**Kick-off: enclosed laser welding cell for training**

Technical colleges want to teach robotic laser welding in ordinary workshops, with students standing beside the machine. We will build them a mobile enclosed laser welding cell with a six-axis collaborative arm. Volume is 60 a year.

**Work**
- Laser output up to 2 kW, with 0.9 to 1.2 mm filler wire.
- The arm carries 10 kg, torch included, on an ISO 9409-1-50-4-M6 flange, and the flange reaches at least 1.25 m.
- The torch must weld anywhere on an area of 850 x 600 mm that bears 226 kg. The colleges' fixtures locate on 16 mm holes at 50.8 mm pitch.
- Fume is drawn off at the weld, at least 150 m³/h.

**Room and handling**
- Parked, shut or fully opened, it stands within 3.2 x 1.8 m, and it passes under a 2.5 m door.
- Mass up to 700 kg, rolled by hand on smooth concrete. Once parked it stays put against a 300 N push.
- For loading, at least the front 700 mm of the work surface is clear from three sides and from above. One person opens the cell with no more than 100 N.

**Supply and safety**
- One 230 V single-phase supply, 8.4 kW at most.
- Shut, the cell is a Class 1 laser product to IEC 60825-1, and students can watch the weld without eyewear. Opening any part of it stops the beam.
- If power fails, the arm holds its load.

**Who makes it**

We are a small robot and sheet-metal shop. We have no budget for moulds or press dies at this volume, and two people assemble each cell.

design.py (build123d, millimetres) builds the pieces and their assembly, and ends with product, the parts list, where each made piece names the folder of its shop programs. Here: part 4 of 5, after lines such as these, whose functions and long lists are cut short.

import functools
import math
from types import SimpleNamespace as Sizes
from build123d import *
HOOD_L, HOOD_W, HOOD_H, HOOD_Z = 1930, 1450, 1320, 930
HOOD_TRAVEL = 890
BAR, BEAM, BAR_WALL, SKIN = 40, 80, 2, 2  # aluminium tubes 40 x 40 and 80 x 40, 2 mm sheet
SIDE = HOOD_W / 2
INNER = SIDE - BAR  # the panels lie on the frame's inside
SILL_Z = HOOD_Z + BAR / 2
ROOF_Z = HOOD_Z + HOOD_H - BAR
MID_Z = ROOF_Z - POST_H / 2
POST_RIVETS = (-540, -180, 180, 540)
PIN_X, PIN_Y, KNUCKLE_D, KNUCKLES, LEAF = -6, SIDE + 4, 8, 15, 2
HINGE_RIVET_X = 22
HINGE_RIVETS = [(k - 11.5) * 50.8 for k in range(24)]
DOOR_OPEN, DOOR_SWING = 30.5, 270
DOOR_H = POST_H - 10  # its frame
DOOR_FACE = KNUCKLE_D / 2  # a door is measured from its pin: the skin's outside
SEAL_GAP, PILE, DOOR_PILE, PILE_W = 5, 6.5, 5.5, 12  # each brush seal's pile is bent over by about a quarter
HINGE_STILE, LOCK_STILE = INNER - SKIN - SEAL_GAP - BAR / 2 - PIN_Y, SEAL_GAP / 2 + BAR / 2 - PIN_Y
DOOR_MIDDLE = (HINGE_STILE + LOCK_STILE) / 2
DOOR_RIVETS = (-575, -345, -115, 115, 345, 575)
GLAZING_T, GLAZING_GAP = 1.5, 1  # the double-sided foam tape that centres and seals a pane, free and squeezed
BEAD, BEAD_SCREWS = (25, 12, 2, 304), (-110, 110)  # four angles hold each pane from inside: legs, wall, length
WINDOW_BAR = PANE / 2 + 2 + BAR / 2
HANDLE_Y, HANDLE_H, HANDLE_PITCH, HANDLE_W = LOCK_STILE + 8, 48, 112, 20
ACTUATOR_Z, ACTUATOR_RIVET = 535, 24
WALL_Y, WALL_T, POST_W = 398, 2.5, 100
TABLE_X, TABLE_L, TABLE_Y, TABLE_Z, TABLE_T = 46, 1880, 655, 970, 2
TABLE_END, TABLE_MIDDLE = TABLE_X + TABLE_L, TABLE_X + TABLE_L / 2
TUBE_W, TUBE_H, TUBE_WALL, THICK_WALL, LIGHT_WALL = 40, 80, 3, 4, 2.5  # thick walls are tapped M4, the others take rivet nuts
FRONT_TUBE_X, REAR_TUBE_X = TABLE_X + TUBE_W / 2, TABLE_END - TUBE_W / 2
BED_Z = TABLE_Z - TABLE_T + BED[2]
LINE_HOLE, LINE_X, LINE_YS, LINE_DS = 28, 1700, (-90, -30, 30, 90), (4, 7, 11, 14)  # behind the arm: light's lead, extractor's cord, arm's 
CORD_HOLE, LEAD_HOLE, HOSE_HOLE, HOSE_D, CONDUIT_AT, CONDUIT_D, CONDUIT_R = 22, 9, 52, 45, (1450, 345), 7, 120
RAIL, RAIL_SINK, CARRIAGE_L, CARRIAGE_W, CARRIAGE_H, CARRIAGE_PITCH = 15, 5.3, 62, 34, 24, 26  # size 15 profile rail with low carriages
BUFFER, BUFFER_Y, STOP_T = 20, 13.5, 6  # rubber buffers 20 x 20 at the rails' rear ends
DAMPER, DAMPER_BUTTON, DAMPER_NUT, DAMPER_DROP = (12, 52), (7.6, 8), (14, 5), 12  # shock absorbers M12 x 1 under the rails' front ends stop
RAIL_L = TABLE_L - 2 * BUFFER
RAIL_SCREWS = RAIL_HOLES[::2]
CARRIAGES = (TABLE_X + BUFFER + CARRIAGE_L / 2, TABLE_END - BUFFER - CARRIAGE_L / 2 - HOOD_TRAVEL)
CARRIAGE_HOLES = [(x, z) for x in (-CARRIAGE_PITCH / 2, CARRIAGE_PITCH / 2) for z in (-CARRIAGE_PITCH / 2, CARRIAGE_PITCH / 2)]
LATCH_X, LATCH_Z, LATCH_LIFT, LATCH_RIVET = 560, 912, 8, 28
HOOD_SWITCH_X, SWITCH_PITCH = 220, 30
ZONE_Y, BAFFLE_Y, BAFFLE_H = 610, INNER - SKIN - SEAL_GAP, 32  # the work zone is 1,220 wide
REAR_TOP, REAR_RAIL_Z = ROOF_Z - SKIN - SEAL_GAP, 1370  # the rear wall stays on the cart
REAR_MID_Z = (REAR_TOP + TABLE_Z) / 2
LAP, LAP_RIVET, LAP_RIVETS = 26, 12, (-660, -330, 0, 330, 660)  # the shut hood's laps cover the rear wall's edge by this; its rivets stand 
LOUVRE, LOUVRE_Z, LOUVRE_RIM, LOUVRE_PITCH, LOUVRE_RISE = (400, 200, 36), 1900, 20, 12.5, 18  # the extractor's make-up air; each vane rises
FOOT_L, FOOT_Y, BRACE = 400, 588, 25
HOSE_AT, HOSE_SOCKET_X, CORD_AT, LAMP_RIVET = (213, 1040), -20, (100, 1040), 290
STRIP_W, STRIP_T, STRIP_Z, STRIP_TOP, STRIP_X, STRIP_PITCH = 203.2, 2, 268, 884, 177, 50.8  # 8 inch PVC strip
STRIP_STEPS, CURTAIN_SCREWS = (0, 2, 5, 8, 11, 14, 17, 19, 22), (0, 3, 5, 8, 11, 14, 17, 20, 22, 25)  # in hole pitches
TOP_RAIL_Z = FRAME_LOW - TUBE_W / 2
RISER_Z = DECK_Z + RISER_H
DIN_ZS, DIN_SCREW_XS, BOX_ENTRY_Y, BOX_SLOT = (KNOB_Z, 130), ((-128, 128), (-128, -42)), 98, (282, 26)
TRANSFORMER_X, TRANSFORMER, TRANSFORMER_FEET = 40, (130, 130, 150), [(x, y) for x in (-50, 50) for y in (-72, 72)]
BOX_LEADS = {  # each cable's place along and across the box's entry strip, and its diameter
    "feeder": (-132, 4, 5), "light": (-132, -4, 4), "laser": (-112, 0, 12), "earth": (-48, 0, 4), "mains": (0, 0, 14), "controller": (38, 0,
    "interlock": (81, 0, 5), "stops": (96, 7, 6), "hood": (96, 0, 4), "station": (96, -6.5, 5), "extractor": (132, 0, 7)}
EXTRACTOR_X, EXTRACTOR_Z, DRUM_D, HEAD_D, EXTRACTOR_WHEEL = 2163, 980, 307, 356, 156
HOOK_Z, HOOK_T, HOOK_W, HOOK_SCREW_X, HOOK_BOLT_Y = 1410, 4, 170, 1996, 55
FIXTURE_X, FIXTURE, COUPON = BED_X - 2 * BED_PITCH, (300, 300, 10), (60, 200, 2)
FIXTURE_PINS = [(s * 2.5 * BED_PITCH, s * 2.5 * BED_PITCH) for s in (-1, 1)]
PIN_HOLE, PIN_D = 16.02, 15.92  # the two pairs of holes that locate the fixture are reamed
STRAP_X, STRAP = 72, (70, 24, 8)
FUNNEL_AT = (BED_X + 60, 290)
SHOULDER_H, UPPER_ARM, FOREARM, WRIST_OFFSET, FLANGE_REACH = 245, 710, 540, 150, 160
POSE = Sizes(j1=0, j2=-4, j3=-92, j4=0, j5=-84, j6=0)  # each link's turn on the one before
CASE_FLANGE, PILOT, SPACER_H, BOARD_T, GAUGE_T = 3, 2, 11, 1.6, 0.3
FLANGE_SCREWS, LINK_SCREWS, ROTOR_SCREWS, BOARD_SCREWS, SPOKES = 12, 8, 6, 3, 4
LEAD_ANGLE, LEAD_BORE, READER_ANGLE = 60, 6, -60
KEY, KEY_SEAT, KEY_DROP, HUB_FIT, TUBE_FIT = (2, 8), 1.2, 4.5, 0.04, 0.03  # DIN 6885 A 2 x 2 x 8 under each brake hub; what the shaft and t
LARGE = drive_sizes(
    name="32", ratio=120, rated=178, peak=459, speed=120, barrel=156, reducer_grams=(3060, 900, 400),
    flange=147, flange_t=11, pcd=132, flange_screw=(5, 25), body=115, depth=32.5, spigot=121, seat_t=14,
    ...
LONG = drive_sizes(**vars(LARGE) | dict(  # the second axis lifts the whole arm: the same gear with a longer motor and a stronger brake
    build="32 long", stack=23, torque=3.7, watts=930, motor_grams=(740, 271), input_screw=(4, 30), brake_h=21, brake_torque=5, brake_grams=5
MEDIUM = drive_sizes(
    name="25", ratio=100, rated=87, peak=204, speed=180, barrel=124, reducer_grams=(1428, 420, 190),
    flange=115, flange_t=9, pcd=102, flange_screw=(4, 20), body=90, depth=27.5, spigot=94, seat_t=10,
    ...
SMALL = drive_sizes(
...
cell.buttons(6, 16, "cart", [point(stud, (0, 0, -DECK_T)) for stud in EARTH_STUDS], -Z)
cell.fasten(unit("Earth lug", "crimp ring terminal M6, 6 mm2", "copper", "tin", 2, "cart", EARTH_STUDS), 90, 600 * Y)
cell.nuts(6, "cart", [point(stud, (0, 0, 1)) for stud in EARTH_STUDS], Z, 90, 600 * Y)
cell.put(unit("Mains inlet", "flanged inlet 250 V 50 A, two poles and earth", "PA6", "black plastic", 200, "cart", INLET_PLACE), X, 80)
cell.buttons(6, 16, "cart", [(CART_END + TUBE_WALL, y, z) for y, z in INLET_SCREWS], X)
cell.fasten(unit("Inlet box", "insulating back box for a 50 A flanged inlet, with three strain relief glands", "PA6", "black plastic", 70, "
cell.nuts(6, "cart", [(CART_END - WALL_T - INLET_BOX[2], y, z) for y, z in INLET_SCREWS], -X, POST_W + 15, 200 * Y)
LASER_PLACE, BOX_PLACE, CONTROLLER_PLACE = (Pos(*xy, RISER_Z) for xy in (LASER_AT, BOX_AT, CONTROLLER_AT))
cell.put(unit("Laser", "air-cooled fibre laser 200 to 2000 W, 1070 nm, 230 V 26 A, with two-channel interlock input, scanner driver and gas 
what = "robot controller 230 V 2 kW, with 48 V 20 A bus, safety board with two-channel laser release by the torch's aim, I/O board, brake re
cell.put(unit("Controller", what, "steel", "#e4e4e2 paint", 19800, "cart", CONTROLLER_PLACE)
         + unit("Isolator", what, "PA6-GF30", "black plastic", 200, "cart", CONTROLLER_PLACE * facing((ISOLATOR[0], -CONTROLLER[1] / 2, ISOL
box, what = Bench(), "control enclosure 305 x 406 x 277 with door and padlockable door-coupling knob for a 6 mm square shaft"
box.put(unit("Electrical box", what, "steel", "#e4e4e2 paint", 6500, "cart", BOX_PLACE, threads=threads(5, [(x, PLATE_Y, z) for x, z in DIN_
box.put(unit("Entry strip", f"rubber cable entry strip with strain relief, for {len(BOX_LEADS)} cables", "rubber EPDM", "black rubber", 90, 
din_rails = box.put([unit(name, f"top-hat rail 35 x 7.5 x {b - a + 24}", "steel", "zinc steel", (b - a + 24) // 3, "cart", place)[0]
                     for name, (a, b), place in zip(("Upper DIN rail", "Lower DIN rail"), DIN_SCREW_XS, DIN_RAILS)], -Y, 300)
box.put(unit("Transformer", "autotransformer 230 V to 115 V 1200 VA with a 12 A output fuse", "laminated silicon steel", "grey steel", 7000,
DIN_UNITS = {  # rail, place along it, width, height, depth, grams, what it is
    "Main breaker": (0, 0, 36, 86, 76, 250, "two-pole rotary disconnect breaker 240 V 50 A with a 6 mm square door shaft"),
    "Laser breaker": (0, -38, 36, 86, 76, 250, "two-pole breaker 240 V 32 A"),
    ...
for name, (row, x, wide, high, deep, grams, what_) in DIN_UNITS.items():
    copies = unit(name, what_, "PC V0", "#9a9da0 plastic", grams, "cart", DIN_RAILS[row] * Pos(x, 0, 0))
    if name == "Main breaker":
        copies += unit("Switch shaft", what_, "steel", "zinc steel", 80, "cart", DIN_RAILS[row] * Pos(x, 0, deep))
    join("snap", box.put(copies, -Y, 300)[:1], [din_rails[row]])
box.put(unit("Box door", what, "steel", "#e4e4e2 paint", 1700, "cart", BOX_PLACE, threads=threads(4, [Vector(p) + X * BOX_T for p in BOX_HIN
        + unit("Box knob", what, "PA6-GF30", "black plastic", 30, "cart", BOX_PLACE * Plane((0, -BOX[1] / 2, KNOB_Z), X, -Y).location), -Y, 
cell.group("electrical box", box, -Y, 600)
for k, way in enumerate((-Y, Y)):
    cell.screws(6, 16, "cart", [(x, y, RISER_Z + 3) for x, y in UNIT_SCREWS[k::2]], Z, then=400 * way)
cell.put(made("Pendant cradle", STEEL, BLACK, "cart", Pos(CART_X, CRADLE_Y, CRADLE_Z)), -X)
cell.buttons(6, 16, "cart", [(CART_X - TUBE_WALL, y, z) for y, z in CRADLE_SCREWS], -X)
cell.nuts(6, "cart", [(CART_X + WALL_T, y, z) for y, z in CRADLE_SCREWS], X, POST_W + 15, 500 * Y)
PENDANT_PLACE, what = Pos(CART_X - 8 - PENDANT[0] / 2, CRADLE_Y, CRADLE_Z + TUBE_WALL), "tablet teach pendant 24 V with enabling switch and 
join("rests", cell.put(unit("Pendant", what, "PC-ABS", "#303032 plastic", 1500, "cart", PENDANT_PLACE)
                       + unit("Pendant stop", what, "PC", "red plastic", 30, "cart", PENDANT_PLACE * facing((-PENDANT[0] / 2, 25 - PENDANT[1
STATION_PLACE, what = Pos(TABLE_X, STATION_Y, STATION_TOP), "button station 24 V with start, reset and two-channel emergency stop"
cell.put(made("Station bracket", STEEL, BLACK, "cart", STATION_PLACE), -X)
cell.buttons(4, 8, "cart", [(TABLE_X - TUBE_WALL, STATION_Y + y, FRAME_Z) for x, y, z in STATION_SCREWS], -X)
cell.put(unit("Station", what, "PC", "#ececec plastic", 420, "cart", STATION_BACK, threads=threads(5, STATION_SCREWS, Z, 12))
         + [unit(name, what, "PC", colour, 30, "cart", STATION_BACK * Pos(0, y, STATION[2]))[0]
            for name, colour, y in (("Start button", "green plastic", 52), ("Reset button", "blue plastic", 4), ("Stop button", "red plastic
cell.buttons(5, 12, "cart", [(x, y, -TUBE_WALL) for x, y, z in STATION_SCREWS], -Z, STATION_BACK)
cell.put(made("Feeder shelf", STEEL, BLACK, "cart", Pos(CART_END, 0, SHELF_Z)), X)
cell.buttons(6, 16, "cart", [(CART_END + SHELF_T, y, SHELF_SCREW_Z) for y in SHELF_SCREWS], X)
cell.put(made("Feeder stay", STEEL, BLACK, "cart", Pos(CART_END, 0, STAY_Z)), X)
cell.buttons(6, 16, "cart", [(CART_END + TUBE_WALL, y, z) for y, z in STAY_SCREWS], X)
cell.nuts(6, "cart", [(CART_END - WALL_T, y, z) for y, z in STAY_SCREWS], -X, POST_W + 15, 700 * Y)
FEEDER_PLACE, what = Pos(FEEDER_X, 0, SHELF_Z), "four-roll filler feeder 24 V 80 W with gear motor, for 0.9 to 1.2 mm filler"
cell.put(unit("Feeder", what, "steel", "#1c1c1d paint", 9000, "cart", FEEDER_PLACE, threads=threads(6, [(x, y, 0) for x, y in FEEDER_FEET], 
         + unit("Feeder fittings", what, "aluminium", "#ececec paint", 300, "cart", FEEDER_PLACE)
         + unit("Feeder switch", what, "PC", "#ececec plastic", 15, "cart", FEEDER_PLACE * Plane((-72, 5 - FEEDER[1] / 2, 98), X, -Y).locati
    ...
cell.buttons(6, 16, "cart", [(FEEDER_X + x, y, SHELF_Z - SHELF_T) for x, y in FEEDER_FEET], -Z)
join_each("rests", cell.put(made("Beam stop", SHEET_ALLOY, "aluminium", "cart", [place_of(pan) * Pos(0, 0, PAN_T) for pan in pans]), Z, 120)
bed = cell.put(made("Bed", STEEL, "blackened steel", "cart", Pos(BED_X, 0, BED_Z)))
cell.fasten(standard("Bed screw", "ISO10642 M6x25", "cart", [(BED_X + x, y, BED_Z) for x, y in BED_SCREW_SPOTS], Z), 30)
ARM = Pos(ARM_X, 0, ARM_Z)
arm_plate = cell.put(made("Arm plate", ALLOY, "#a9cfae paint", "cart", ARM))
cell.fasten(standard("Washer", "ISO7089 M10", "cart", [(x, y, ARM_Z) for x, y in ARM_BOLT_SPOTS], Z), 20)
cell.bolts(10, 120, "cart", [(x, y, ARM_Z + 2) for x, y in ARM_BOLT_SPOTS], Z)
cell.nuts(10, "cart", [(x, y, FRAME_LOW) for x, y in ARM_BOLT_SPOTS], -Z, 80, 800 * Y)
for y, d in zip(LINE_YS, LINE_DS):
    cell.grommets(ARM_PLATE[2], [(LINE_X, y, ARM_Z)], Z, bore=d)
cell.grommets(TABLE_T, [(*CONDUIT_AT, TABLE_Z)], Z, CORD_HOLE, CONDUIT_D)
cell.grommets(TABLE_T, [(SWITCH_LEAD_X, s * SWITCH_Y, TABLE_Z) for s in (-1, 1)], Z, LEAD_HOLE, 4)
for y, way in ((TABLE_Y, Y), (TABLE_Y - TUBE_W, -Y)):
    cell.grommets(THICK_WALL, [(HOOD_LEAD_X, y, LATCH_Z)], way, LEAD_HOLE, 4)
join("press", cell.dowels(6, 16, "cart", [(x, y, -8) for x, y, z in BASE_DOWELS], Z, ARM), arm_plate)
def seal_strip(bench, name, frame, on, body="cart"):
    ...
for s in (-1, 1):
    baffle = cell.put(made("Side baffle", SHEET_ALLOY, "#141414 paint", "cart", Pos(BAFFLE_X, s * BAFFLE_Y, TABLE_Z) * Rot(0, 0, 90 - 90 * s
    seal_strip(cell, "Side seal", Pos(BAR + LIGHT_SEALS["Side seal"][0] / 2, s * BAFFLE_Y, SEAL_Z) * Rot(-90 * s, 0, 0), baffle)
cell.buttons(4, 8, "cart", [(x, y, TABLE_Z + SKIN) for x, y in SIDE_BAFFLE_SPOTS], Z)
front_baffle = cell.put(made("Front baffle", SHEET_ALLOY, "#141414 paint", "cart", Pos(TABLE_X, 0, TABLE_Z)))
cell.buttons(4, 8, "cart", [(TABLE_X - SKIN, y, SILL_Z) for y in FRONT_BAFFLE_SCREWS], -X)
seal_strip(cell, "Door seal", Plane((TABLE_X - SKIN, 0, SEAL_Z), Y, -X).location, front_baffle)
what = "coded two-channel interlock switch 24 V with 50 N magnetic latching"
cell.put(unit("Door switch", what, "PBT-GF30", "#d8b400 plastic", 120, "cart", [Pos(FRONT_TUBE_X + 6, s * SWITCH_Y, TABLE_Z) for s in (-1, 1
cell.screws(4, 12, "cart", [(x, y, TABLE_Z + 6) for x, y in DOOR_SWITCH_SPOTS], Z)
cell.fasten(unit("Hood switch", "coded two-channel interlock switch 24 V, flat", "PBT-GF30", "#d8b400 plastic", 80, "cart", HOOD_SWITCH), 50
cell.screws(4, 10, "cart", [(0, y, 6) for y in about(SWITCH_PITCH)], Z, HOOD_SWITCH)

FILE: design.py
buffers = cell.fasten(standard("Buffer", f"rubber buffer {BUFFER} x {BUFFER}, one stud M6 x {STOP_T}", "cart", [(TABLE_END, s * (TABLE_Y + BUFFER_Y), SILL_Z) for s in (-1, 1)], -X,
                               material="rubber NR", finish="black rubber", grams=14, threads=threads(6, [(0, 0, 0)], -Z, STOP_T, True)), 10)
carriages, what = [], f"profile rail 15, {RAIL_L} long, with two low carriages, 7.8 kN each"
for s in (-1, 1):
    rail = Pos(TABLE_MIDDLE, s * TABLE_Y, SILL_Z) * Rot(-90 * s, 0, 0)
    pair = unit("Carriage", what, "bearing steel", "steel", 180, "hood", [rail * Pos(x - TABLE_MIDDLE, 0, 0) for x in CARRIAGES], threads=threads(4, [(x, y, CARRIAGE_H) for x, y in CARRIAGE_HOLES], -Z, 5))
    cell.put(unit("Guide rail", what, "bearing steel", "blackened steel", 2700, "cart", rail) + pair, s * Y, 60)
    cell.screws(4, 16, "cart", [(x - TABLE_MIDDLE, 0, RAIL - RAIL_SINK) for x in RAIL_SCREWS], Z, rail)
    cell[-1]["aside"] = {pair[0]: [60, 0, 0]}  # the front carriage is slid off the first hole
    carriages += pair
dampers = cell.fasten(standard("Damper", "miniature shock absorber M12 x 1, stroke 10, 9 J, for 25 to 70 kg, with built-in end stop and lock nut", "cart",
                               [(TABLE_X - STOP_T, s * (TABLE_Y + BUFFER_Y), SILL_Z - DAMPER_DROP) for s in (-1, 1)], -X,
                               material="steel", finish="blackened steel", grams=40, threads=threads(DAMPER[0], [(0, 0, 0)], -Z, STOP_T + BUFFER - DAMPER_BUTTON[1], True)), 30)


# ---------------------------------------------------------------- the arm
def drive(s, joint, held_by, moves, fixed, output):
    """One joint's cartridge, built on the bench; fixed and output are its place on the two links."""
    n, m, spins, bench = s.name, s.build, f"{joint} rotor", Bench()
    what = f"strain wave reducer, high-torque hollow unit {n}, {s.ratio} to 1, {s.rated} N m, bore {s.bore}"
    reducer = unit(f"Reducer {n}", what, "alloy steel", "grey steel", s.reducer_grams[0], held_by, fixed)
    flexspline = unit(f"Reducer output {n}", what, "bearing steel", "bright steel", s.reducer_grams[1], moves, output,
                      threads=threads(s.out_screw[0], circle_of(s.out_pcd, s.out_n, s.out_z), -Z, out_depth(s)))
    generator = unit(f"Wave generator {n}", what, "alloy steel", "bright steel", s.reducer_grams[2], spins, fixed,
                     threads=threads(s.input_screw[0], circle_of(s.input_pcd, ROTOR_SCREWS, s.input_z), Z, 5.6))
    bench.put(reducer + flexspline + generator, Z, 80, fixed)

    motor = f"frameless servo motor {s.motor} x {s.stack}, 48 V {s.watts} W, {s.torque} N m at {s.speed * s.ratio // 6} rpm"
    spindle = Bench()
    shaft = spindle.put(made(f"Rotor shaft {m}", HARD_ALLOY, "aluminium", spins, fixed), Z, 80, fixed)
    rotor = spindle.put(unit(f"Rotor {m}", motor, "steel ring with neodymium magnets", "nickel", s.motor_grams[1], spins, fixed), Z, 30, fixed)
    join("glue", rotor, shaft)
    bench.group(f"{joint} rotor shaft", spindle, -Z, 30, fixed)
    bench.screws(*s.input_screw, spins, circle_of(s.input_pcd, ROTOR_SCREWS, s.hub_z), -Z, fixed)

    housing, seat = Bench(), fixed * Pos(0, 0, s.back_z + 1)
    case = housing.put(made(f"Motor case {m}", ALLOY, "aluminium", held_by, fixed), Z, 80, fixed)
    bearing = f"BEARING {s.bearing_name}" if n != LARGE.name else "thin section ball bearing 6807, 35 x 47 x 7"
    rings = [unit(f"Bearing {ring} ring {n}", bearing, "bearing steel", "bright steel", round(s.bearing[1] ** 2 * share), body, seat)[0]
             for ring, share, body in (("outer", 0.009, held_by), ("inner", 0.005, spins))]
    join_each("press", housing.put(rings, Z, 90, fixed), case + shaft)
    stator = housing.put(unit(f"Stator {m}", motor, "laminated silicon steel", "copper", s.motor_grams[0], held_by, fixed), Z, 80, fixed)
    join("glue", stator, case)
    bench.group(f"{joint} motor case", housing, -Z, 100, fixed)

    bench.fasten(unit("Hub key", f"parallel key DIN6885 A {KEY[0]} x {KEY[0]} x {KEY[1]}", "steel C45", "bright steel", 0.25, spins, fixed * key_place(s).location), 10)
    what = f"thin spring-applied brake {s.brake_torque} N m, 24 V, bore {s.hub_bore} H7 with keyway, {s.board} x {s.brake_h}"
    brake = unit(f"Brake {m}", what, "steel", "blackened steel", s.brake_grams, held_by, fixed, threads=threads(2, reader_screws(s, s.brake_z), Z, 5))
    join("press", bench.put(brake + unit(f"Brake disc {m}", what, "steel", "grey steel", s.brake_grams // 10, spins, fixed), -Z, 40, fixed)[1:], shaft)
    encoder = f"dual magnetic ring encoder {s.ring_d}, 3.3 V: incremental on the rotor, absolute 19 bit on the output, with a turn counter that needs no supply or battery"
    join("glue", bench.put(unit(f"Rotor encoder ring {n}", encoder + ", rotor ring", "steel", "black rubber", 0.25 * s.ring_d, spins, fixed * Pos(0, 0, s.brake_z - 4)), -Z, 20, fixed), shaft)

    sensor = Bench()
    disc = sensor.put(made(f"Sensor disc {n}", HARD_ALLOY, "aluminium", moves, output), Z, 30, output)
    join("glue", sensor.put(unit(f"Gauge foil {n}", f"strain gauge foil {s.web_bore - 1} with four full bridges, 3.3 V", "polyimide", "#c98a2b plastic", s.web_bore / 200, moves, output * Pos(0, 0, s.disc_z)), Z, 10, output), disc)
    tube_ = sensor.put(made(f"Wire tube {m}", ALLOY, "aluminium", moves, output), -Z, 30, output)
    join("press", tube_, disc)
    join("press", sensor.dowels(s.dowel, 12, moves, [(s.link_pcd / 2, 0, s.disc_z - 7)], Z, output), disc)
    bench.group(f"{joint} sensor", sensor, Z, 160, output)
    bench.screws(*s.out_screw, moves, circle_of(s.out_pcd, s.out_n, s.disc_z), Z, output)
    what = f"thin section ball bearing {s.tube_bearing_name}, " + " x ".join(map(str, s.tube_bearing))
    rings = [unit(f"Tube bearing {ring} ring {n}", what, "bearing steel", "bright steel", round(s.tube_bearing[1] ** 2 * share, 1), body, frame * Pos(0, 0, s.shaft_end))[0]
             for ring, share, body, frame in (("outer", 0.005, spins, fixed), ("inner", 0.003, moves, output))]
    join_each("press", bench.put(rings, -Z, 20, fixed), shaft + tube_)
    join("glue", bench.put(unit(f"Output encoder ring {n}", encoder + ", output ring", "steel", "black rubber", 0.35 * s.ring_d, moves, output * Pos(0, 0, tube_end(s) + 0.5)), -Z, 20, fixed), tube_)
    bench.put(unit(f"Encoder reader {n}", encoder + ", reader", "PBT-GF30", "black plastic", 6, held_by, fixed * Pos(0, 0, s.brake_z)), -Z, 20, fixed)
    bench.screws(2, 6, held_by, reader_screws(s, s.brake_z - 2), -Z, fixed)
    bench.fasten(standard("Board spacer", f"aluminium spacer 3.2 x 6 x {SPACER_H}", held_by, circle_of(s.board_pcd, BOARD_SCREWS, s.brake_z), -Z, fixed, material="aluminium", finish="aluminium", grams=0.6), 20)
    bench.fasten(made(f"Driver board {s.board_name}", "FR4", "green", held_by, fixed * Pos(0, 0, s.board_z) * FLIPPED), 20)
    bench.screws(3, s.board_screw, held_by, circle_of(s.board_pcd, BOARD_SCREWS, s.board_z - BOARD_T), -Z, fixed)

    hinge(spins, held_by, spins, fixed)
    COUPLES.append({"follows": spins, "drive": joint, "ratio": -s.ratio, "between": generator + flexspline, "unit": True})
    MOTORS.append({"joint": joint, "by": stator + rotor, "rated": s.rated, "peak": s.peak, "speed": s.speed, "brake": True})
    return bench


def fit_drive(bench, joint, link, sealed=True):
    s, held_by, moves, fixed, output = AXES[joint]
    bench.group(f"{joint} drive", drive(s, joint, held_by, moves, fixed, output), Z, 170, fixed)
    bench.screws(*s.flange_screw, held_by, circle_of(s.pcd, FLANGE_SCREWS, s.flange_t), Z, fixed)
    if sealed:
        fit_seal(bench, f"Lip seal {s.name}", s.disc, *s.seal, held_by, fixed * Pos(0, 0, s.rim - s.seal[1]), link)


def fit_seal(bench, name, inside, outside, wide, body, frame, link):
    join("press", bench.fasten(unit(name, f"thin-section lip seal for robot joints {inside} x {outside:.0f} x {wide}", "rubber NBR", "black rubber", round(outside * 0.3), body, frame), 20), link)


def bolt_to_output(bench, joint):
    s, held_by, moves, fixed, output = AXES[joint]
    bench.screws(*s.link_screw, moves, link_screws(s, web_back(s)), Z, output)


def fit_cover(bench, name, link, which, body, frame):
    plane, d, spots = link.covers[which]
    face = frame * plane.location
    bench.fasten(made(f"{name} gasket", "foam", "black rubber", body, face * Pos(0, 0, (COVER_GAP - GASKET_T) / 2)), 60)
    bench.fasten(standard(f"Shim ring M{d}", f"shim ring DIN 988 {d} x {2 * d} x {COVER_GAP}", body, [(u, v, 0) for u, v in spots], Z, face, material="steel", finish="bright steel", grams=0.2), 60)
    cover = bench.fasten(made(f"{name} cover", "ASA", WHITE, body, face), 60)
    bench.screws(d, 12, body, [(u, v, COVER_GAP + COVER_FOOT) for u, v in spots], Z, face)
    return cover


COUPLES, MOTORS = [], []
AT_SHOULDER = ARM * Rot(0, 0, POSE.j1) * Pos(0, 0, SHOULDER_H)
AT_UPPER = AT_SHOULDER * Rot(0, POSE.j2, 0)
AT_J3 = AT_UPPER * Pos(0, 0, UPPER_ARM) * Rot(0, POSE.j3, 0)
AT_ELBOW = AT_J3 * Rot(0, 180, 0)
AT_FOREARM = AT_J3 * Rot(0, 0, POSE.j4)
AT_HOUSING = AT_FOREARM * Pos(0, 0, FOREARM)
AT_J6 = AT_HOUSING * Rot(0, POSE.j5, 0) * Pos(0, WRIST_OFFSET, 0)
AT_WRIST = AT_J6 * Plane((0, 0, 0), -X, Y).location
AT_FLANGE = AT_J6 * Pos(0, 0, FLANGE_REACH) * Rot(0, 0, POSE.j6)

AXES = {  # size, the link that holds the drive, the link on its output, its place on each
    "J1": (LARGE, "shoulder", "cart", AT_SHOULDER * SHOULDER.seats[0][1] * Rot(0, 0, -90), ARM * Pos(0, 0, J1_SEAT) * FLIPPED),  # its chain's sockets lie clear of the second motor
    "J2": (LONG, "shoulder", "upper arm", AT_SHOULDER * SHOULDER.seats[1][1], AT_UPPER * UPPER.flanges[0][1]),
    "J3": (MEDIUM, "elbow", "upper arm", AT_ELBOW * ELBOW.seats[0][1], AT_UPPER * UPPER.flanges[1][1]),
    "J4": (MEDIUM, "forearm", "elbow", AT_FOREARM * LOWER.seats[0][1], AT_ELBOW * ELBOW.flanges[0][1]),
    "J5": (SMALL, "forearm", "wrist", AT_HOUSING * HOUSING.seats[0][1], AT_WRIST * WRIST.flanges[0][1]),
    "J6": (SMALL, "wrist", "flange", AT_WRIST * WRIST.seats[0][1], AT_FLANGE * Pos(0, 0, J6_SEAT - FLANGE_REACH) * Rot(0, 0, 180))}
# The ranges are the arm's own. In the cell the controller's zones keep it and its torch off the hood, the table and itself.
hinge("J1", "cart", "shoulder", AT_SHOULDER, [-180 - POSE.j1, 180 - POSE.j1])
hinge("J2", "shoulder", "upper arm", AT_UPPER, [-180 - POSE.j2, 180 - POSE.j2], Y)
hinge("J3", "upper arm", "elbow", AT_J3, [-360 - POSE.j3, 180 - POSE.j3], Y)
hinge("J4", "elbow", "forearm", AT_FOREARM, [-190 - POSE.j4, 190 - POSE.j4])
hinge("J5", "forearm", "wrist", AT_HOUSING, [-180 - POSE.j5, 180 - POSE.j5], Y)
hinge("J6", "wrist", "flange", AT_FLANGE, [-225 - POSE.j6, 225 - POSE.j6])

# Drives J1, J2, J3, J5 and J6 have their boards behind a cover. The forearm has none: the fourth drive is changed on the bench, after the third has been drawn from the elbow.
hand = Bench()
forearm = hand.put(made("Forearm", CAST, WHITE, "forearm", AT_FOREARM))
fit_drive(hand, "J4", forearm)
JOINT_FACE = AT_HOUSING * HOUSING.flanges[0][1]
join("press", hand.dowels(SMALL.dowel, 12, "forearm", [(SMALL.link_pcd / 2, 0, SMALL.disc_z - 7)], Z, JOINT_FACE), forearm)
wrist_housing = hand.put(made("Wrist housing", CAST, WHITE, "forearm", AT_HOUSING), Z, 40, AT_HOUSING)
hand.screws(*SMALL.link_screw, "forearm", link_screws(SMALL, web_back(SMALL)), Z, JOINT_FACE)
fit_drive(hand, "J5", wrist_housing)
wrist = hand.put(made("Wrist", CAST, WHITE, "wrist", AT_WRIST), Z, 40, AT_WRIST)
bolt_to_output(hand, "J5")
fit_drive(hand, "J6", wrist, sealed=False)
join("glue", hand.fasten(made("Wrist ring", ALLOY, GREEN, "wrist", AT_J6 * Pos(0, 0, STEP_Z)), 70), wrist)
nose = hand.fasten(made("Wrist nose", ALLOY, "black paint", "wrist", AT_J6 * Pos(0, 0, STEP_Z + WRIST_RING[3])), 60)
join("glue", nose, wrist)
fit_seal(hand, "Nose seal", SMALL.disc, WRIST_RING[0] + 0.08, SMALL.seal[1], "wrist", AT_J6 * Pos(0, 0, J6_SEAT + SMALL.rim - SMALL.seal[1]), nose)
tool_flange = hand.fasten(made("Tool flange", ALLOY, "black paint", "flange", AT_FLANGE), 30)
bolt_to_output(hand, "J6")
elbow = hand.put(made("Elbow", CAST, WHITE, "elbow", AT_ELBOW), Z, 40, AT_ELBOW)
bolt_to_output(hand, "J4")
fit_drive(hand, "J3", elbow)

arm = Bench()
shoulder = arm.put(made("Shoulder", CAST, WHITE, "shoulder", AT_SHOULDER))
fit_drive(arm, "J1", shoulder, sealed=False)
base_ring = arm.put(made("Base ring", ALLOY, GREEN, "shoulder", ARM * Pos(0, 0, BASE_RING_Z)), -Z, 60)
join("glue", base_ring, shoulder)
fit_seal(arm, "Base seal", BASE_NECK, BASE_RING[0] + 0.08, 7, "shoulder", ARM * Pos(0, 0, BASE_RING_Z + 7.5) * FLIPPED, base_ring)
base = arm.put(made("Base", ALLOY, "black paint", "cart", ARM), -Z, 40)
bolt_to_output(arm, "J1")
arm.fasten(unit("Base gland", "brass cable gland M20 x 1.5 for 12 mm cable", "brass", "nickel", 45, "cart", ARM * facing((BASE_PLUG_X, 0, BASE_PLUG_Z), X), threads=threads(20, [(0, 0, 0)], -Z, 9, True)), 30)
fit_drive(arm, "J2", shoulder)
upper_arm = arm.put(made("Upper arm", CAST, WHITE, "upper arm", AT_UPPER), Y, 40, AT_UPPER)
bolt_to_output(arm, "J2")
arm.group("forearm and wrist", hand, -Y, 60, AT_UPPER)
bolt_to_output(arm, "J3")
shoulder_cover = fit_cover(arm, "Shoulder", SHOULDER, 0, "shoulder", AT_SHOULDER)
join("glue", arm.put(unit("Status light", "LED status bar 12 V 1 W", "PC", "#39d353 plastic", 15, "shoulder", AT_SHOULDER), Vector(0, -1, 1).normalized(), 30, AT_SHOULDER), shoulder_cover)
fit_cover(arm, "Lower arm end", UPPER, 0, "upper arm", AT_UPPER)
fit_cover(arm, "Upper arm end", UPPER, 1, "upper arm", AT_UPPER)
fit_cover(arm, "Elbow", ELBOW, 0, "elbow", AT_ELBOW)
fit_cover(arm, "Housing", HOUSING, 0, "forearm", AT_HOUSING)
fit_cover(arm, "Wrist", WRIST, 0, "wrist", AT_WRIST)
cell.group("arm", arm, Z, 60)
for x, y, z in BASE_BOLTS:
    cell.screws(8, 30, "cart", [(x, y, BASE_SEAT)], Z, ARM, 33, (x, y, 0))
STRAP_PLACE = AT_UPPER * Pos(0, UPPER_ARM_ROWS[7][0] + STRAP_D / 2, STRAP_AT) * Rot(0, 0, 90)
cell.append({"put": unit("Hose strap", "hook-and-loop band with hose eye", "fabric", "black fabric", 60, "upper arm", STRAP_PLACE), "in_place": "wound"})
join("tie", ["Hose strap-1"], upper_arm)  # the band is wrapped round the arm and closes on itself with hooks and loops

# ---------------------------------------------------------------- torch
mount = Bench()
torch_mount = mount.put(made("Torch mount", ALLOY, "aluminium", "flange", AT_FLANGE))
join("press", mount.dowels(TOOL_DOWEL, 12, "flange", [(TOOL_PIN[0], 0, 7)], -Z, AT_FLANGE), torch_mount)
join("press", mount.dowels(TORCH_DOWEL, 12, "flange", [(x, y - 7, z) for x, y, z in MOUNT_PINS], Y, AT_FLANGE), torch_mount)
cell.group("torch mount", mount, Z, 30, AT_FLANGE)
cell.screws(6, 20, "flange", [(x, y, MOUNT_FOOT) for x, y, z in TOOL_SCREWS], Z, AT_FLANGE, MOUNT_L + 20)  # their thread locker seals the flange's through holes
cell.put(made("Torch arm", ALLOY, "aluminium", "flange", AT_FLANGE * Pos(0, MOUNT_FLAT + TORCH_ARM_T, 0) * Rot(90, 0, 0)), Y, 30, AT_FLANGE)
cell.screws(6, 20, "flange", [(0, MOUNT_FLAT + TORCH_ARM_T, z) for z in MOUNT_SCREWS], Y, AT_FLANGE)
torch, AT_TORCH = Bench(), AT_FLANGE * TORCH
AT_GRIP, what = AT_TORCH * GRIP, "scanning laser weld head 2 kW with collimator, galvanometer mirror, focus lens and cover glass"
head = torch.put(unit("Weld head", what, "aluminium", "#2f3338 paint", 700, "flange", AT_TORCH) + unit("Scanner", what, "steel", "bright steel", 40, "flange", AT_TORCH)
                 + unit("Lens", what, "glass", "clear", 2, "flange", [AT_TORCH * seat for seat in LENS_SEATS[:2]]) + unit("Cover glass", what, "glass", "clear", 1, "flange", AT_TORCH * LENS_SEATS[2]))[:1]
barrel, guide = Bench(), Bench()
nozzle_tube = barrel.put(made("Nozzle tube", "stainless steel 303", "stainless steel", "flange", AT_TORCH * Pos(0, 0, NOZZLE_TUBE_Z), threads=threads(NOZZLE_THREAD[0], [(0, 0, NOZZLE_TUBE[1])], -Z, NOZZLE_THREAD[1] + 4)))
barrel.fasten(made("Nozzle", "copper", "copper", "flange", AT_TORCH * Pos(0, 0, NOZZLE_TUBE_Z + NOZZLE_TUBE[1]), threads=threads(NOZZLE_THREAD[0], [(0, 0, -NOZZLE_THREAD[1])], Z, NOZZLE_THREAD[1] - NOZZLE_RELIEF[1], True)), 20)
join("clamp", guide.put(unit("Wire guide", f"clamp-on wire guide for a {NOZZLE_TUBE[0]} mm nozzle tube", "stainless steel", "stainless steel", 45, "flange", AT_TORCH,
                             threads=threads(6, [point(WIRE, (0, 0, 42))], Vector(turned_by(WIRE, Z)), 8))), nozzle_tube)
guide.put(unit("Wire tip", "wire tip M6 for 1.2 mm wire", "copper", "copper", 8, "flange", AT_TORCH * WIRE, threads=threads(6, [(0, 0, 42)], Z, 7, True)), -Z, 20, AT_TORCH * WIRE)
barrel.group("wire guide", guide, -Z, 100, AT_TORCH)
torch.group("nozzle tube", barrel, Z, 30, AT_TORCH)
join("clamp", head, nozzle_tube)
AT_CLASP = AT_GRIP * Pos(0, 0, CLASP_AT)
clasp = Bench()
torch_clasp = clasp.put(made("Torch clasp", ALLOY, "aluminium", "flange", AT_CLASP))
join("press", clasp.dowels(TORCH_DOWEL, 12, "flange", [(x, y - 7, z) for x, y, z in CLASP_PINS], Y, AT_CLASP), torch_clasp)
join("press", clasp.dowels(TORCH_DOWEL, 20, "flange", [(GRIP_D / 2 - GRIP_KEYWAY, 0, 0)], X, AT_CLASP), torch_clasp)
torch.group("clasp", clasp, Z, 160, AT_CLASP)
join("clamp", torch_clasp, head)
torch.screws(5, 40, "flange", PINCH_SPOTS, -Y, AT_CLASP)
cell.group("torch", torch, -Y, 80, AT_FLANGE)
cell.screws(6, 20, "flange", [(x, y + TORCH_ARM_T, z) for x, y, z in CLASP_SPOTS], Y, AT_CLASP)

# ---------------------------------------------------------------- fixture and fume nozzle
FIXTURE_TOP = Pos(FIXTURE_X, 0, BED_Z + FIXTURE[2])
fixture = cell.put(made("Fixture plate", STEEL, "blackened steel", "cart", Pos(FIXTURE_X, 0, BED_Z)))
join("rests", fixture, bed)
join("rests", cell.fasten(unit("Table pin", f"ground locating pin {PIN_D} for reamed 16 mm table holes", "steel", "blackened steel", 140, "cart", [FIXTURE_TOP * Pos(x, y, 0) for x, y in FIXTURE_PINS]), 40), fixture)
cell.put(unit("Coupon", "steel weld coupon 200 x 60 x 2", "steel", "steel", 188, "cart", [FIXTURE_TOP * Rot(0, 0, a) * Pos(0.2, 0, 0) for a in (0, 180)], prop=True))
cell.put(unit("Strap clamp", "strap clamp 70 x 24 for M8", "steel", "zinc steel", 100, "cart", [FIXTURE_TOP * Rot(0, 0, a) * Pos(STRAP_X, 0, 0) for a in (0, 180)]))
cell.screws(8, 18, "cart", [(x, y, STRAP[2] + 2) for x, y in STRAP_SPOTS], Z, FIXTURE_TOP)
FUNNEL = Pos(*FUNNEL_AT, BED_Z)
join("magnet", cell.put(unit("Stand magnet", "pot magnet 70 with an M8 hole", "ferrite magnet", "black paint", 450, "cart", FUNNEL, threads=threads(8, [FUNNEL_FOOT], -Z, FUNNEL_STUD + 3))), bed)
cell.put(unit("Fume nozzle", "fume funnel 130 on a stem with an M8 stud", "steel", "stainless steel", 450, "cart", FUNNEL, threads=threads(8, [FUNNEL_FOOT], -Z, FUNNEL_STUD, True)))

# ---------------------------------------------------------------- rear wall (TIG) and extractor
wall = Bench()
wall_sill = wall.put(made("Wall sill", ALLOY, BLACK, "cart", Pos(REAR_TUBE_X, 0, TABLE_Z + BAR / 2)))
wall_posts = wall.put(made("Wall post", ALLOY, BLACK, "cart", [Pos(REAR_TUBE_X, 0, REAR_MID_Z) * Rot(a, 0, 0) * Pos(0, REAR_POST_Y, 0) for a in (180, 0)]))
wall_rail_ = wall.put(made("Wall rail", ALLOY, BLACK, "cart", Pos(REAR_TUBE_X, 0, REAR_RAIL_Z)), X)
wall_head = wall.put(made("Wall head", ALLOY, BLACK, "cart", Pos(REAR_TUBE_X, 0, REAR_TOP - BAR / 2)))
join("weld", wall_posts, wall_sill + wall_rail_ + wall_head)
wall_feet = wall.put(made("Wall foot", ALLOY, BLACK, "cart", [Pos(FOOT_X, s * FOOT_Y, TABLE_Z + BAR / 2) for s in (-1, 1)]), -X)
braces = wall.put(made("Wall brace", ALLOY, BLACK, "cart", [Plane((TABLE_END - BAR - BRACE_RISE / 2, s * FOOT_Y, REAR_RAIL_Z - BRACE_RISE / 2), (1, 0, 1), -Y).location for s in (-1, 1)]), Vector(-1, 0, 1).normalized())
join("weld", wall_feet, wall_sill)
join("weld", braces, wall_rail_)
join_each("weld", braces, wall_feet)
wall.rivet_nuts(6, BAR_WALL, [(TABLE_END, y, z) for y, z in HOOK_BOLTS], X, wall_rail_ * 2)
wall.put(made("Rear panel", SHEET_ALLOY, BLACK, "cart", Pos(TABLE_END, 0, TABLE_Z)), X)
wall.rivets("cart", [(HOOK_X, y, z) for y, z in REAR_RIVETS], X)
wall.put(unit("Louvre", "light-tight chevron louvre 400 x 200, matt black", "aluminium", "#141414 paint", 1100, "cart", Pos(TABLE_END, 0, LOUVRE_Z)), -X)
wall.rivets("cart", [(HOOK_X, y, LOUVRE_Z + z) for y, z in LOUVRE_RIVETS], X)
wall.grommets(SKIN, [(HOOK_X, *CORD_AT)], X, CORD_HOLE, LINE_DS[1])
wall.grommets(SKIN, [(HOOK_X, *HOSE_AT)], X, HOSE_HOLE, HOSE_D)
LAMP = Pos(TABLE_END - BAR, 0, REAR_TOP - BAR / 2)
wall.put(unit("Work light", "LED bar 24 V 12 W", "aluminium", "white plastic", 350, "cart", LAMP), -X)
wall.rivets("cart", [(-SKIN, y, 0) for y in about(2 * LAMP_RIVET)], -X, LAMP)
for s, post in zip((-1, 1), wall_posts):
    seal_strip(wall, "Post seal", Plane((REAR_TUBE_X, s * BAFFLE_Y, REAR_MID_Z + SEAL_GAP / 2), Z, s * Y).location, [post])
seal_strip(wall, "Head seal", Plane((REAR_TUBE_X, 0, REAR_TOP), Y, Z).location, wall_head)
cell.group("rear wall", wall, X, 450)
for spots, aside in ((WALL_BOLT_SPOTS[:-2], -100 * X), (WALL_BOLT_SPOTS[-2:], 50 * Y)):
    cell.screws(8, 18, "cart", [(x, y, TABLE_Z + BAR_WALL) for x, y in spots], Z, travel=BAR + 20, then=aside)
cell.put(made("Extractor hook", STEEL, BLACK, "cart", Pos(HOOK_X, 0, HOOK_Z)), X)
cell.screws(6, 20, "cart", [(HOOK_X + HOOK_T, y, z) for y, z in HOOK_BOLTS], X)
EXTRACTOR, what = Pos(EXTRACTOR_X, 0, EXTRACTOR_Z), "portable fume extractor 115 V 1200 W, 183 m3/h, with HEPA filter"
cell.put(unit("Extractor", what, "PP", "#242425 plastic", 7500, "cart", EXTRACTOR, threads=threads(6, [(x - EXTRACTOR_X, y, EXTRACTOR_H.rim) for x, y, z in HOOK_SCREWS], Z, 14))
         + unit("Extractor filter", what, "PP", "white plastic", 6000, "cart", EXTRACTOR)
         + unit("Extractor wheel", what, "PP", "#242425 plastic", 400, "cart", [EXTRACTOR * facing((EXTRACTOR_AXLE_X, s * (EXTRACTOR_SIDE - 36), EXTRACTOR_H.axle), s * Y) for s in (-1, 1)])
         + unit("Extractor latch", what, "steel", "#f0f0f0 paint", 60, "cart", [EXTRACTOR * Rot(0, 0, a) * Pos(0, EXTRACTOR_RIB, EXTRACTOR_H.seam - 12) for a in (0, 180)])
         + unit("Extractor panel", what, "PC", "#e6e6e6 plastic", 80, "cart", EXTRACTOR * Pos(0, 0, EXTRACTOR_H.top))
         + unit("Extractor inlet", what, "PP", "#f0f0f0 plastic", 40, "cart", EXTRACTOR), X, 200)
cell.buttons(6, 16, "cart", [(x, y, z - HOOK_T) for x, y, z in HOOK_SCREWS], -Z)

# ---------------------------------------------------------------- hood (TIG)
hood = Bench()
TO_NEAR = Pos(0, 0, 2 * MID_Z) * FLIPPED
sills = hood.put(made("Near sill", ALLOY, BLACK, "hood", Pos(MIDDLE, BAR / 2 - SIDE, SILL_Z) * FLIPPED) + made("Far sill", ALLOY, BLACK, "hood", Pos(MIDDLE, SIDE - BAR / 2, SILL_Z)))
posts = [made(name, ALLOY, BLACK, "hood", [side * Pos(x, SIDE - BAR / 2, MID_Z) for side in (TO_NEAR, Location())]) for name, x in (("Front post", BEAM / 2), ("Middle post", MIDDLE), ("Rear post", HOOD_L - BEAM / 2))]
hood.put(sum(posts, []))
ROOF = Pos(MIDDLE, 0, ROOF_Z + BAR / 2)
roof_sides = hood.put(made("Roof side", ALLOY, BLACK, "hood", [ROOF * Rot(0, 0, a) * Pos(0, SIDE - BEAM / 2, 0) for a in (180, 0)]))
roof_ends = hood.put([made(name, ALLOY, BLACK, "hood", ROOF * Rot(0, 0, a) * Pos(0, MIDDLE - BEAM / 2, 0))[0] for name, a in (("Roof end", 90), ("Rear roof end", -90))])
join("weld", roof_ends, roof_sides + hood.put(made("Roof rib", ALLOY, BLACK, "hood", ROOF)))
for pair in posts:
    join_each("weld", pair * 2, sills + roof_sides)
hood.put(made("Roof panel", SHEET_ALLOY, BLACK, "hood", [Pos(MIDDLE, 0, ROOF_Z - SKIN) * Rot(0, 0, a) for a in (180, 0)]), -Z)
hood.rivets("hood", [(MIDDLE + x, s * y, ROOF_Z - SKIN) for s in (-1, 1) for x, y in ROOF_SPOTS], -Z)
for s in (-1, 1):
    hood.put([made(name, SHEET_ALLOY, BLACK, "hood", Pos(x, s * (INNER - SKIN / 2), HOOD_Z))[0] for name, x in (("Front side panel", 0), ("Rear side panel", MIDDLE))], -Z, HOOD_H)
    hood.rivets("hood", [(x, s * (INNER - SKIN), z) for x, z in SIDE_RIVETS], -s * Y)
for x, way in ((0, -X), (HOOD_L, X)):
    hood.plugs("hood", [(x, s * (SIDE - BAR / 2), SILL_Z) for s in (-1, 1)], way, sills)
cell.group("hood", hood, Z, 1400)
cell.put(made("Carriage shim", SHEET_ALLOY, "aluminium", "hood", [place_of(carriage) * Pos(0, 0, CARRIAGE_H) for carriage in carriages]), -Z, 60)
for s in (-1, 1):
    cell.screws(4, 12, "hood", [(x, s * (INNER + BAR_WALL), z) for x, z in CARRIAGE_SPOTS], s * Y, travel=60)
LAPS = Pos(HOOD_L + SKIN / 2, 0, 0)

for s in (-1, 1):
    lap, spots = Bench(), [(y, z) for y, z in GUIDE_SPOTS if s * y > 0]
    lap.put(made("Side lap", SHEET_ALLOY, BLACK, "hood", LAPS * Rot(0, 0, 90 - 90 * s)))
    lap.fasten(standard("Guide pin", "tapered locating pin 10 x 18 with an M5 hole", "hood", [(HOOD_L, y, z) for y, z in spots], -X,
                        material="stainless steel", finish="stainless steel", grams=7, threads=threads(5, [(0, 0, 0)], Z, 10)), 20)
    lap.buttons(5, 10, "hood", [(HOOD_L + SKIN, y, z) for y, z in spots], X)
    cell.group(f"{'near' if s < 0 else 'far'} lap", lap, X, 40)
cell.put(made("Top lap", SHEET_ALLOY, BLACK, "hood", LAPS), X, 40)
cell.rivets("hood", [(HOOD_L + SKIN, s * (SIDE - BAR / 2), MID_Z + z) for s in (-1, 1) for z in POST_RIVETS] + [(HOOD_L + SKIN, y, ROOF_Z + BAR / 2) for y in LAP_RIVETS], X)
UNDER_SILL = Pos(HOOD_SWITCH_X, SIDE - BAR / 2, HOOD_Z) * FLIPPED


def actuator(bench, body, frame):
    bench.fasten(unit("Actuator", "coded magnet for an interlock switch", "PBT-GF30", "#d8b400 plastic", 30, body, frame), 30)
    bench.rivets(body, [(x, 0, SKIN) for x in about(2 * ACTUATOR_RIVET)], Z, frame)


actuator(cell, "hood", UNDER_SILL)
LATCH, what = Pos(LATCH_X, SIDE - BAR / 2, LATCH_Z), "sprung index bolt 8 mm with flange and rest position"
latch = cell.put(unit("Hood latch", what, "zinc", "black paint", 90, "hood", LATCH) + unit("Latch bolt", what, "steel", "black plastic", 50, "latch bolt", LATCH * ALONG_Y), Y, 80)
cell.rivets("hood", [(x, 0, LATCH_DROP - SKIN) for x in about(2 * LATCH_RIVET)], -Z, LATCH)


# ---------------------------------------------------------------- doors (TIG)
def door(body, shut, swing, flipped):
    bench, frame = Bench(), shut * Rot(0, 0, swing)
    tubes = frame * Pos(DOOR_BACK + BAR / 2, 0, 0)
    stiles = bench.put(made("Hinge stile", ALLOY, BLACK, body, tubes * Pos(0, HINGE_STILE, 0)), X, 60, frame)
    sides = [tubes * Pos(0, DOOR_MIDDLE, 0) * Rot(a, 0, 0) for a in (0, 90, 180, 270)]  # of the window; each one's tube lies toward its +y
    rails = bench.put(made("Door rail", ALLOY, BLACK, body, [tubes * Pos(0, DOOR_MIDDLE, z) for z in about(2 * DOOR_RAIL_Z)])
                      + made("Window rail", ALLOY, BLACK, body, [side * Pos(0, 0, WINDOW_BAR) for side in sides[::2]]), X, 60, frame)
    stiles = stiles + bench.put(made("Lock stile", ALLOY, BLACK, body, tubes * Pos(0, LOCK_STILE, 0)), X, 60, frame)
    join("weld", rails, stiles)
    window_posts = bench.put(made("Window post", ALLOY, BLACK, body, [side * Pos(0, WINDOW_BAR, 0) for side in sides[::2]]), X, 60, frame)
    join("weld", window_posts, rails[2:])
    for side, bar in zip(sides, (window_posts[0], rails[2], window_posts[1], rails[3])):
        bench.rivet_nuts(5, BAR_WALL, [(0, WINDOW_BAR - BAR / 2, z) for z in BEAD_SCREWS], -Y, [bar] * 2, body, side)
    upright = Rot(0, 180 * flipped, 0)
    skin_ = bench.put(made("Door skin", SHEET_ALLOY, BLACK, body, frame * Pos(DOOR_FACE + SKIN / 2, 0, 0) * upright), -X, 30, frame)
    bench.rivets(body, [(DOOR_FACE, y, z) for y, z in RAIL_RIVETS], -X, frame)
    face = DOOR_FACE - SKIN * flipped
    if flipped:
        bench.put(made("Astragal", SHEET_ALLOY, BLACK, body, frame * Pos(face + SKIN / 2, LOCK_STILE, 0) * upright), -X, 30, frame)
    bench.rivets(body, [(face, LOCK_STILE, z) for z in DOOR_RIVETS], -X, frame, 4 + SKIN * flipped)
    tape = bench.put(made("Glazing tape", "foam", "black rubber", body, frame * Pos(DOOR_BACK, DOOR_MIDDLE, 0)), X, 60, frame)
    join("glue", tape, skin_ + bench.put(made("Window", "acrylic", "clear #2f9e44", body, frame * Pos(DOOR_BACK + GLAZING_GAP, DOOR_MIDDLE, 0)), X, 60, frame))
    for side in sides:
        bench.put(made("Window bead", ALLOY, BLACK, body, side * Pos(BEAD_X, WINDOW_BAR - BAR / 2, 0) * FLIPPED), X, 60, frame)
        bench.buttons(5, 12, body, [(0, WINDOW_BAR - BAR / 2 - BEAD[2], z) for z in BEAD_SCREWS], -Y, side)
    handle = bench.put(unit("Door handle", "bridge handle 112 with M6 inserts", "PA6-GF30", "#242425 plastic", 70, body, frame * Pos(face, HANDLE_Y, 0),
                            threads=threads(6, [(0, 0, z) for y, z in HANDLE_SPOTS], -X, 16)), -X, 30, frame)
    bench.screws(6, 16, body, [(DOOR_BACK + BAR_WALL, y, z) for y, z in HANDLE_SPOTS], X, frame, BAR + 20)
    down = 2 * flipped - 1
    actuator(bench, body, frame * Plane((DOOR_BACK + BAR, LOCK_STILE, ACTUATOR_Z * down), Z, X).location)
    bench.plugs(body, [(0, y, down * DOOR_H / 2) for y in (HINGE_STILE, LOCK_STILE)], down * Z, stiles, tubes)
    for y, way, bar in ((HINGE_STILE, Y, stiles[0]), (LOCK_STILE, -Y, stiles[1]))[:2 - flipped]:  # the far door seals both its edges
        seal_strip(bench, "Stile seal", tubes * Plane(X * SEAL_INSET + Y * y + way * BAR / 2, Z, way).location, [bar], body)
    what = f"continuous hinge {DOOR_H} long, 270 degrees, pin 4"
    bench.put(unit("Door leaf", what, "aluminium", BLACK, 560, body, frame) + unit("Post leaf", what, "aluminium", BLACK, 380, "hood", shut), -X, 30, frame)
    bench.rivets(body, [(DOOR_FACE - LEAF, HINGE_STILE, z) for z in DOOR_RIVETS], -X, frame, 6)
    cell.group(body, bench, -X, 200)
    cell.rivets("hood", [(HINGE_RIVET_X - PIN_X, LEAF - KNUCKLE_D / 2, z) for z in HINGE_RIVETS], Y, shut)
    back = round(DOOR_SWING + swing - math.degrees(SKIN / -HANDLE_Y) * flipped, 2)  # the handle meets the side panel
    hinge(body, "hood", body, shut, [swing, back], -Z, holds_by="hand")  # shut, it is held by its switch's magnet
    STOPS.extend([{"joint": body, "at": swing, "between": skin_ + [posts[0][1 - flipped]]}, {"joint": body, "at": back, "between": handle + [f"Front side panel-{2 - flipped}"]}])
    return back


STOPS = [{"joint": "floor lock", "at": end, "between": floor_lock} for end in (0, LOCK_LIFT)] + [{"joint": "latch", "at": end, "between": latch} for end in (0, LATCH_LIFT)]
FOLDED = {"far door": door("far door", Pos(PIN_X, PIN_Y, MID_Z), 0, 0), "near door": door("near door", TO_NEAR * Pos(PIN_X, PIN_Y, MID_Z), -DOOR_OPEN, 1)}
JOINTS.append({"name": "latch", "type": "slide", "on": "hood", "moves": "latch bolt", "at": point(LATCH), "axis": [0, 1, 0], "range": [0, LATCH_LIFT], "holds_by": latch})
JOINTS.insert(0, {"name": "hood", "type": "slide", "on": "cart", "moves": "hood", "at": [CARRIAGES[0], 0, SILL_Z], "axis": [1, 0, 0], "range": [0, HOOD_TRAVEL], "after": {"latch": LATCH_LIFT, **FOLDED}})
STOPS += [{"joint": "hood", "at": 0, "between": [carriages[0], dampers[0]]}, {"joint": "hood", "at": HOOD_TRAVEL, "between": [carriages[1], buffers[0]]}]

# ---------------------------------------------------------------- curtain, on the near side
strips = made("Curtain strip", "PVC", "clear #e0141e", "cart", [Pos(STRIP_X + k * STRIP_PITCH, -WALL_Y - STRIP_T * (n % 2), STRIP_TOP) * Rot(90, 0, 0) for n, k in enumerate(STRIP_STEPS)])
cell.put(strips[::2], -Y)
cell.put(strips[1::2], -Y)
cell.fasten(standard("Washer", "ISO7089 M10", "cart", [(x, -WALL_Y - STRIP_T, TOP_RAIL_Z) for x in (CURTAIN_XS[0], CURTAIN_XS[-1])], -Y), 20)  # packing where only one strip lies
cell.put(made("Curtain bar", SHEET_ALLOY, BLACK, "cart", Pos(STRIP_X, -WALL_Y - 2 * STRIP_T, TOP_RAIL_Z) * Rot(90, 0, 0)), -Y)
cell.buttons(5, 20, "cart", [(x, -WALL_Y - 2 * STRIP_T - TUBE_WALL, TOP_RAIL_Z) for x in CURTAIN_XS], -Y)

def placed(name, piece):
    return [place * piece for place in PLACES[name]]


# ================================================================ cables and lines
# Rails
#   230 V 36 A: inlet -> main disconnect 50 A (in at the top), worked by the door's knob -> the bottoms of both breakers
#               laser breaker 32 A, top -> safety contactor, in at the top and out at the bottom -> laser terminal -> laser (26 A, 6 mm2)
#               control breaker 16 A, top -> controller, 24 V supply, transformer (2.5 mm2)
#   earth:      inlet -> its stud on the cart, and -> earth terminal -> box, laser, controller, transformer; box -> its own stud. The hood carries nothing live.
#   115 V 10 A: transformer -> its 12 A fuse -> extractor
#   24 V 10 A:  power supply -> safety relay, work light, feeder; the controller starts and stops the feeder and the laser, each by its own lead
#   48 V 20 A, 35 A for seconds: controller -> arm cable -> boards J1 to J6 in a chain through the hollow joints. As far as J4 two cores of 1.3 mm2 (16 AWG) a pole,
#               each in its own 13 A Micro-Fit+ contact; then one of 0.75 mm2 a pole in Micro-Fit 3.0, for 7 A. The contacts are clicked into their plugs after threading.
#               The controller keeps the tool under 2 m/s: lifting 10 kg at full reach then takes 14 A. While the beam is on, it keeps the arm to 10 A.
#   12 V, 3.3 V: made on each board for its gate driver and status light, and for its controller, encoder and gauges
# In each joint, on its own board: motor (J2 21 A, 30 A for seconds; J1, J3 and J4 14 A, 21 A; J5 and J6 3.5 A, 7 A) -> bridge; brake -> switch at half duty, 24 V; the two encoder
#   heads and the gauge bridges -> their sockets. The bus lead carries CAN and the enable wire, which stops each bridge and drops each brake;
#   the bus's two terminating resistors, in the controller and in a plug on the sixth board, are not drawn
# Stops: the station's and the pendant's stop buttons, both door switches and the hood switch each have two channels, and the safety relay has two two-channel outputs.
#   Guards: an open door or hood opens the laser's interlock input (the laser's fans, gas and guide beam stay on) and the controller's safeguard input, which halts arm and feeder.
#     With the cell open the arm moves only while the pendant's enabling switch is held, at 250 mm/s, so nobody depends on the torque sensors. Shutting it needs a reset.
#   Stop buttons: the same, and they open the controller's 48 V and enable wire and the laser's contactor, whose mirror contact the relay reads back.
#   Aim: each channel of the laser's interlock runs from the laser through the relay and a contact on the controller's safety board, and back by the controller's lead to the laser.
#     The board closes its contacts only while the torch aims at the bed.
#   Freeing the arm: the controller's hold-to-run release key feeds the chain with 24 V, 1 A, too little to drive, and the board of the chosen joint lifts its brake.
# Gas: the shop's cylinder -> the feeder's inlet -> blue tube -> the laser's valve -> the torch's sleeve -> head -> nozzle. Air: room -> louvre -> hood -> funnel -> hose -> filter -> room.
# The torch's sleeve holds the fibre, the gas tube and the scanner's lead; the conduit brings the filler wire. The laser and the controller have their own fans.
CABLES = []


def on(body, frame, *spots):
    return [(body, Vector(point(frame, spot))) for spot in spots]


def fixed_to(*spots):
    return on("cart", Location(), *spots)


def cable(d, finish, corners, radius=None):
    """A cable from corner to corner, rounded at each."""
    spots = [spot for body, spot in corners]
    ways = [(b - a).normalized() for a, b in zip(spots, spots[1:])]
    through = [(corners[0][0], spots[0], ways[0])]
    for (body, spot), before, after in zip(corners[1:], ways, ways[1:]):
        reach = (radius or 3.3 * d) * math.tan(math.radians(before.get_angle(after)) / 2)
        through += [(body, spot - before * reach, before), (body, spot + after * reach, after)]
    through.append((corners[-1][0], spots[-1], ways[-1]))
    apart = [a for a, b in zip(through, through[1:]) if (b[1] - a[1]).length > d / 4] + through[-1:]
    CABLES.append({"d": d, "finish": finish, "through": [[body, [round(v, 2) for v in spot], [round(v, 4) for v in way]] for body, spot, way in apart]})


# ---------------------------------------------------------------- inside the arm
CORE, BUS, LEAD, TALL_PLUG, LOW_PLUG, CONTACT = {"large": 1.9, "small": 1.6}, 2.2, 1.5, 17.6, 4.3, 3  # thin-walled cores of 1.3 and 0.75 mm2; the plugs' heights as mated, and the power contacts' pitch
HEADER = 8.5


def board(joint, *spots):
    """Points over a joint's board, in the board's own x and y; a socket's name stands for its place."""
    s, held_by, moves, fixed, output = AXES[joint]
    return on(held_by, fixed * Pos(0, 0, s.board_z - BOARD_T) * FLIPPED, *[(*s.plugs[p[0]], p[1]) if len(p) == 2 else p for p in spots])


def hollow(joint, x, y, *beyond):
    """Points on the output's side of a joint, in line with its wire tube."""
    s, held_by, moves, fixed, output = AXES[joint]
    return on(moves, fixed, *[(x, -y, s.disc_z + z) for z in beyond])


def rim(s, angle, z):
    return circle_of(s.board + LEAD + 0.4, 1, z, angle)[0]


for joint, (s, held_by, moves, fixed, output) in AXES.items():
    d, gap, rows = CORE[s.board_name], s.board_z - BOARD_T, {"large": (-0.5, 0.5), "small": (0,)}[s.board_name]
    (x, y, z), (plug_x, plug_y), high = lead_spot(s, 0), s.plugs["motor"], TALL_PLUG + 3 * d
    contacts = [(plug_x + CONTACT * k, plug_y + CONTACT * row) for k in (1, 0, -1) for row in rows]
    for (dx, dy, dz), contact in zip(circle_of(2 * d, len(contacts)), contacts):  # the three phases, one core to each contact
        cable(d, "orange plastic", board(joint, (x + dx, dy - y, gap - s.wall_z - 1), (x + dx, dy - y, high), (*contact, high), (*contact, HEADER)), 3 * d)
    high = LOW_PLUG + LEAD / 2
    cable(LEAD, "yellow plastic", board(joint, rim(s, -15, gap - s.brake_z - 6), rim(s, -15, high), ("brake", high)))
    reader = circle_of(2 * s.reader_r, 1, gap - s.brake_z + 7, -READER_ANGLE)[0]
    cable(LEAD, "grey plastic", board(joint, reader, rim(s, -READER_ANGLE, reader[2]), rim(s, -READER_ANGLE, high + 2), ("encoder", high + 0.5)))
    off, arch, (x, y, z) = s.tube[1] / 4, s.out_screw[0] + 3, circle_of(s.web_bore - 4, 1, s.disc_z, 180 / s.out_n)[0]
    cable(LEAD, "white plastic", on(moves, fixed, (x, y, z + GAUGE_T), (x, y, z + arch)) + hollow(joint, off, -off, arch) + board(joint, (off, -off, high + 3), ("gauges", high)))


def chain(plug, finish, u, v):
    """One lead from the base through all six boards: the bus, or the supply's core in the contacts' column u and row v. The last two boards take one row only."""
    power = plug == "supply"
    thick, thin = (CORE["large"], CORE["small"]) if power else (BUS, BUS)

    def lane(joint):
        s = AXES[joint][0]
        off, d = s.tube[1] / 4, CORE[s.board_name]
        return (v * d * (s is not SMALL) - off, u * d, TALL_PLUG + 3 * d) if power else (off / 2, off, LOW_PLUG + 3)

    def socket_of(joint, end):
        """From the socket into the open."""
        s = AXES[joint][0]
        x, y = s.plugs[f"{plug} {end}"]
        x, y = x + CONTACT * v * (s is not SMALL), y + CONTACT * u
        return board(joint, *[(x, y, HEADER)] * power, (x, y, lane(joint)[2]))

    def through(joint, end, *beyond):
        x, y, high = lane(joint)
        return socket_of(joint, end) + board(joint, (x, y, min(high, 21))) + hollow(joint, x, y, *beyond)

    def by(body, frame, supply_way, bus_way):
        return on(body, frame, *[(x + u * thick, y + v * thick, z) for x, y, z in (supply_way if power else bus_way)])

    def run(d, corners):
        cable(d, finish, corners, 3 * d)

    run(thick, through("J1", "in", J1_SEAT - LARGE.disc_z - BASE_PLUG_Z) + by("cart", ARM, [(BASE_PLUG_X - 12, 3, BASE_PLUG_Z)], [(BASE_PLUG_X - 12, -3, BASE_PLUG_Z)]))
    run(thick, socket_of("J1", "out") + by("shoulder", AT_SHOULDER, [(-26, -45, -40)], [(-44, -14, -50), (-44, -31, -30), (-24, -31, 26)]) + socket_of("J2", "in")[::-1])
    run(thick, through("J2", "out", 0, 75) + by("upper arm", AT_UPPER, [(-6, 200, UPPER_ARM / 2)], [(6, 200, UPPER_ARM / 2)]) + through("J3", "in", 0, 80)[::-1])
    run(thick, socket_of("J3", "out") + by("elbow", AT_ELBOW, [(-22, -36, -24), (-18, -26, -56)], [(24, -22, 20), (24, -22, -44)]) + through("J4", "in", 0, 22)[::-1])
    if v <= 0:
        run(thin, socket_of("J4", "out") + by("forearm", AT_FOREARM, [(-10, -8, 270), (-10, -8, FOREARM_END + 14)], [(10, -8, 270), (10, -8, FOREARM_END + 14)])
            + by("forearm", AT_HOUSING, [(-10, -33, -44), (-9, -36, -8)], [(14, -28, -40), (14, -28, 6)]) + socket_of("J5", "in")[::-1])
        run(thin, through("J5", "out", 0, 16) + by("wrist", AT_WRIST, [(-12, 3, -24)], [(14, 14, -26), (14, 14, 8)]) + socket_of("J6", "in")[::-1])


chain("bus", "violet plastic", 0, 0)
for u, finish in ((-0.5, "red plastic"), (0.5, "black plastic")):
    for v in (-0.5, 0.5):
        chain("supply", finish, u, v)
for dx, finish in ((-0.7, "green plastic"), (0.7, "black plastic")):  # the status light's two cores
    x, y = LARGE.plugs["light"]
    cable(1.2, finish, board("J1", (x + dx, y, LOW_PLUG + 1)) + on("shoulder", AT_SHOULDER, (dx - 24, -56, -56), (dx - 12, -62, 20), (dx, -57, 57)))

# ---------------------------------------------------------------- in the box; its own x, depth and height
BLACK_SHEATH, GREY_SHEATH, EARTH = "black rubber", "grey plastic", "green-yellow plastic"


def terminal(name, end, shift=0):
    """The top (+1) or bottom (-1) terminal of a unit on the rails."""
    row, x, wide, high = DIN_UNITS[name][:4]
    return Vector(x + shift, BOX_ENTRY_Y, DIN_ZS[row] + end * high / 2)


def link(d, finish, a, b, z):
    cable(d, finish, on("cart", BOX_PLACE, a, (a.X, a.Y, z), (b.X, b.Y, z), b))


def from_box(name, finish, end, z, onward):
    """From a terminal up through its hole in the entry strip to the height z, and on."""
    x, y, d = BOX_LEADS[name]
    y += BOX_ENTRY_Y
    cable(d, finish, on("cart", BOX_PLACE, *[(end.X, y, end.Z)] * (abs(end.X - x) > 1), (x, y, end.Z), (x, y, z - RISER_Z)) + onward)


TRANSFORMER_230V, TRANSFORMER_115V = (Vector(TRANSFORMER_X + x, BOX_ENTRY_Y, DIN_ZS[1] + z) for x, z in ((0, TRANSFORMER[1] / 2), (TRANSFORMER[0] / 2, 0)))
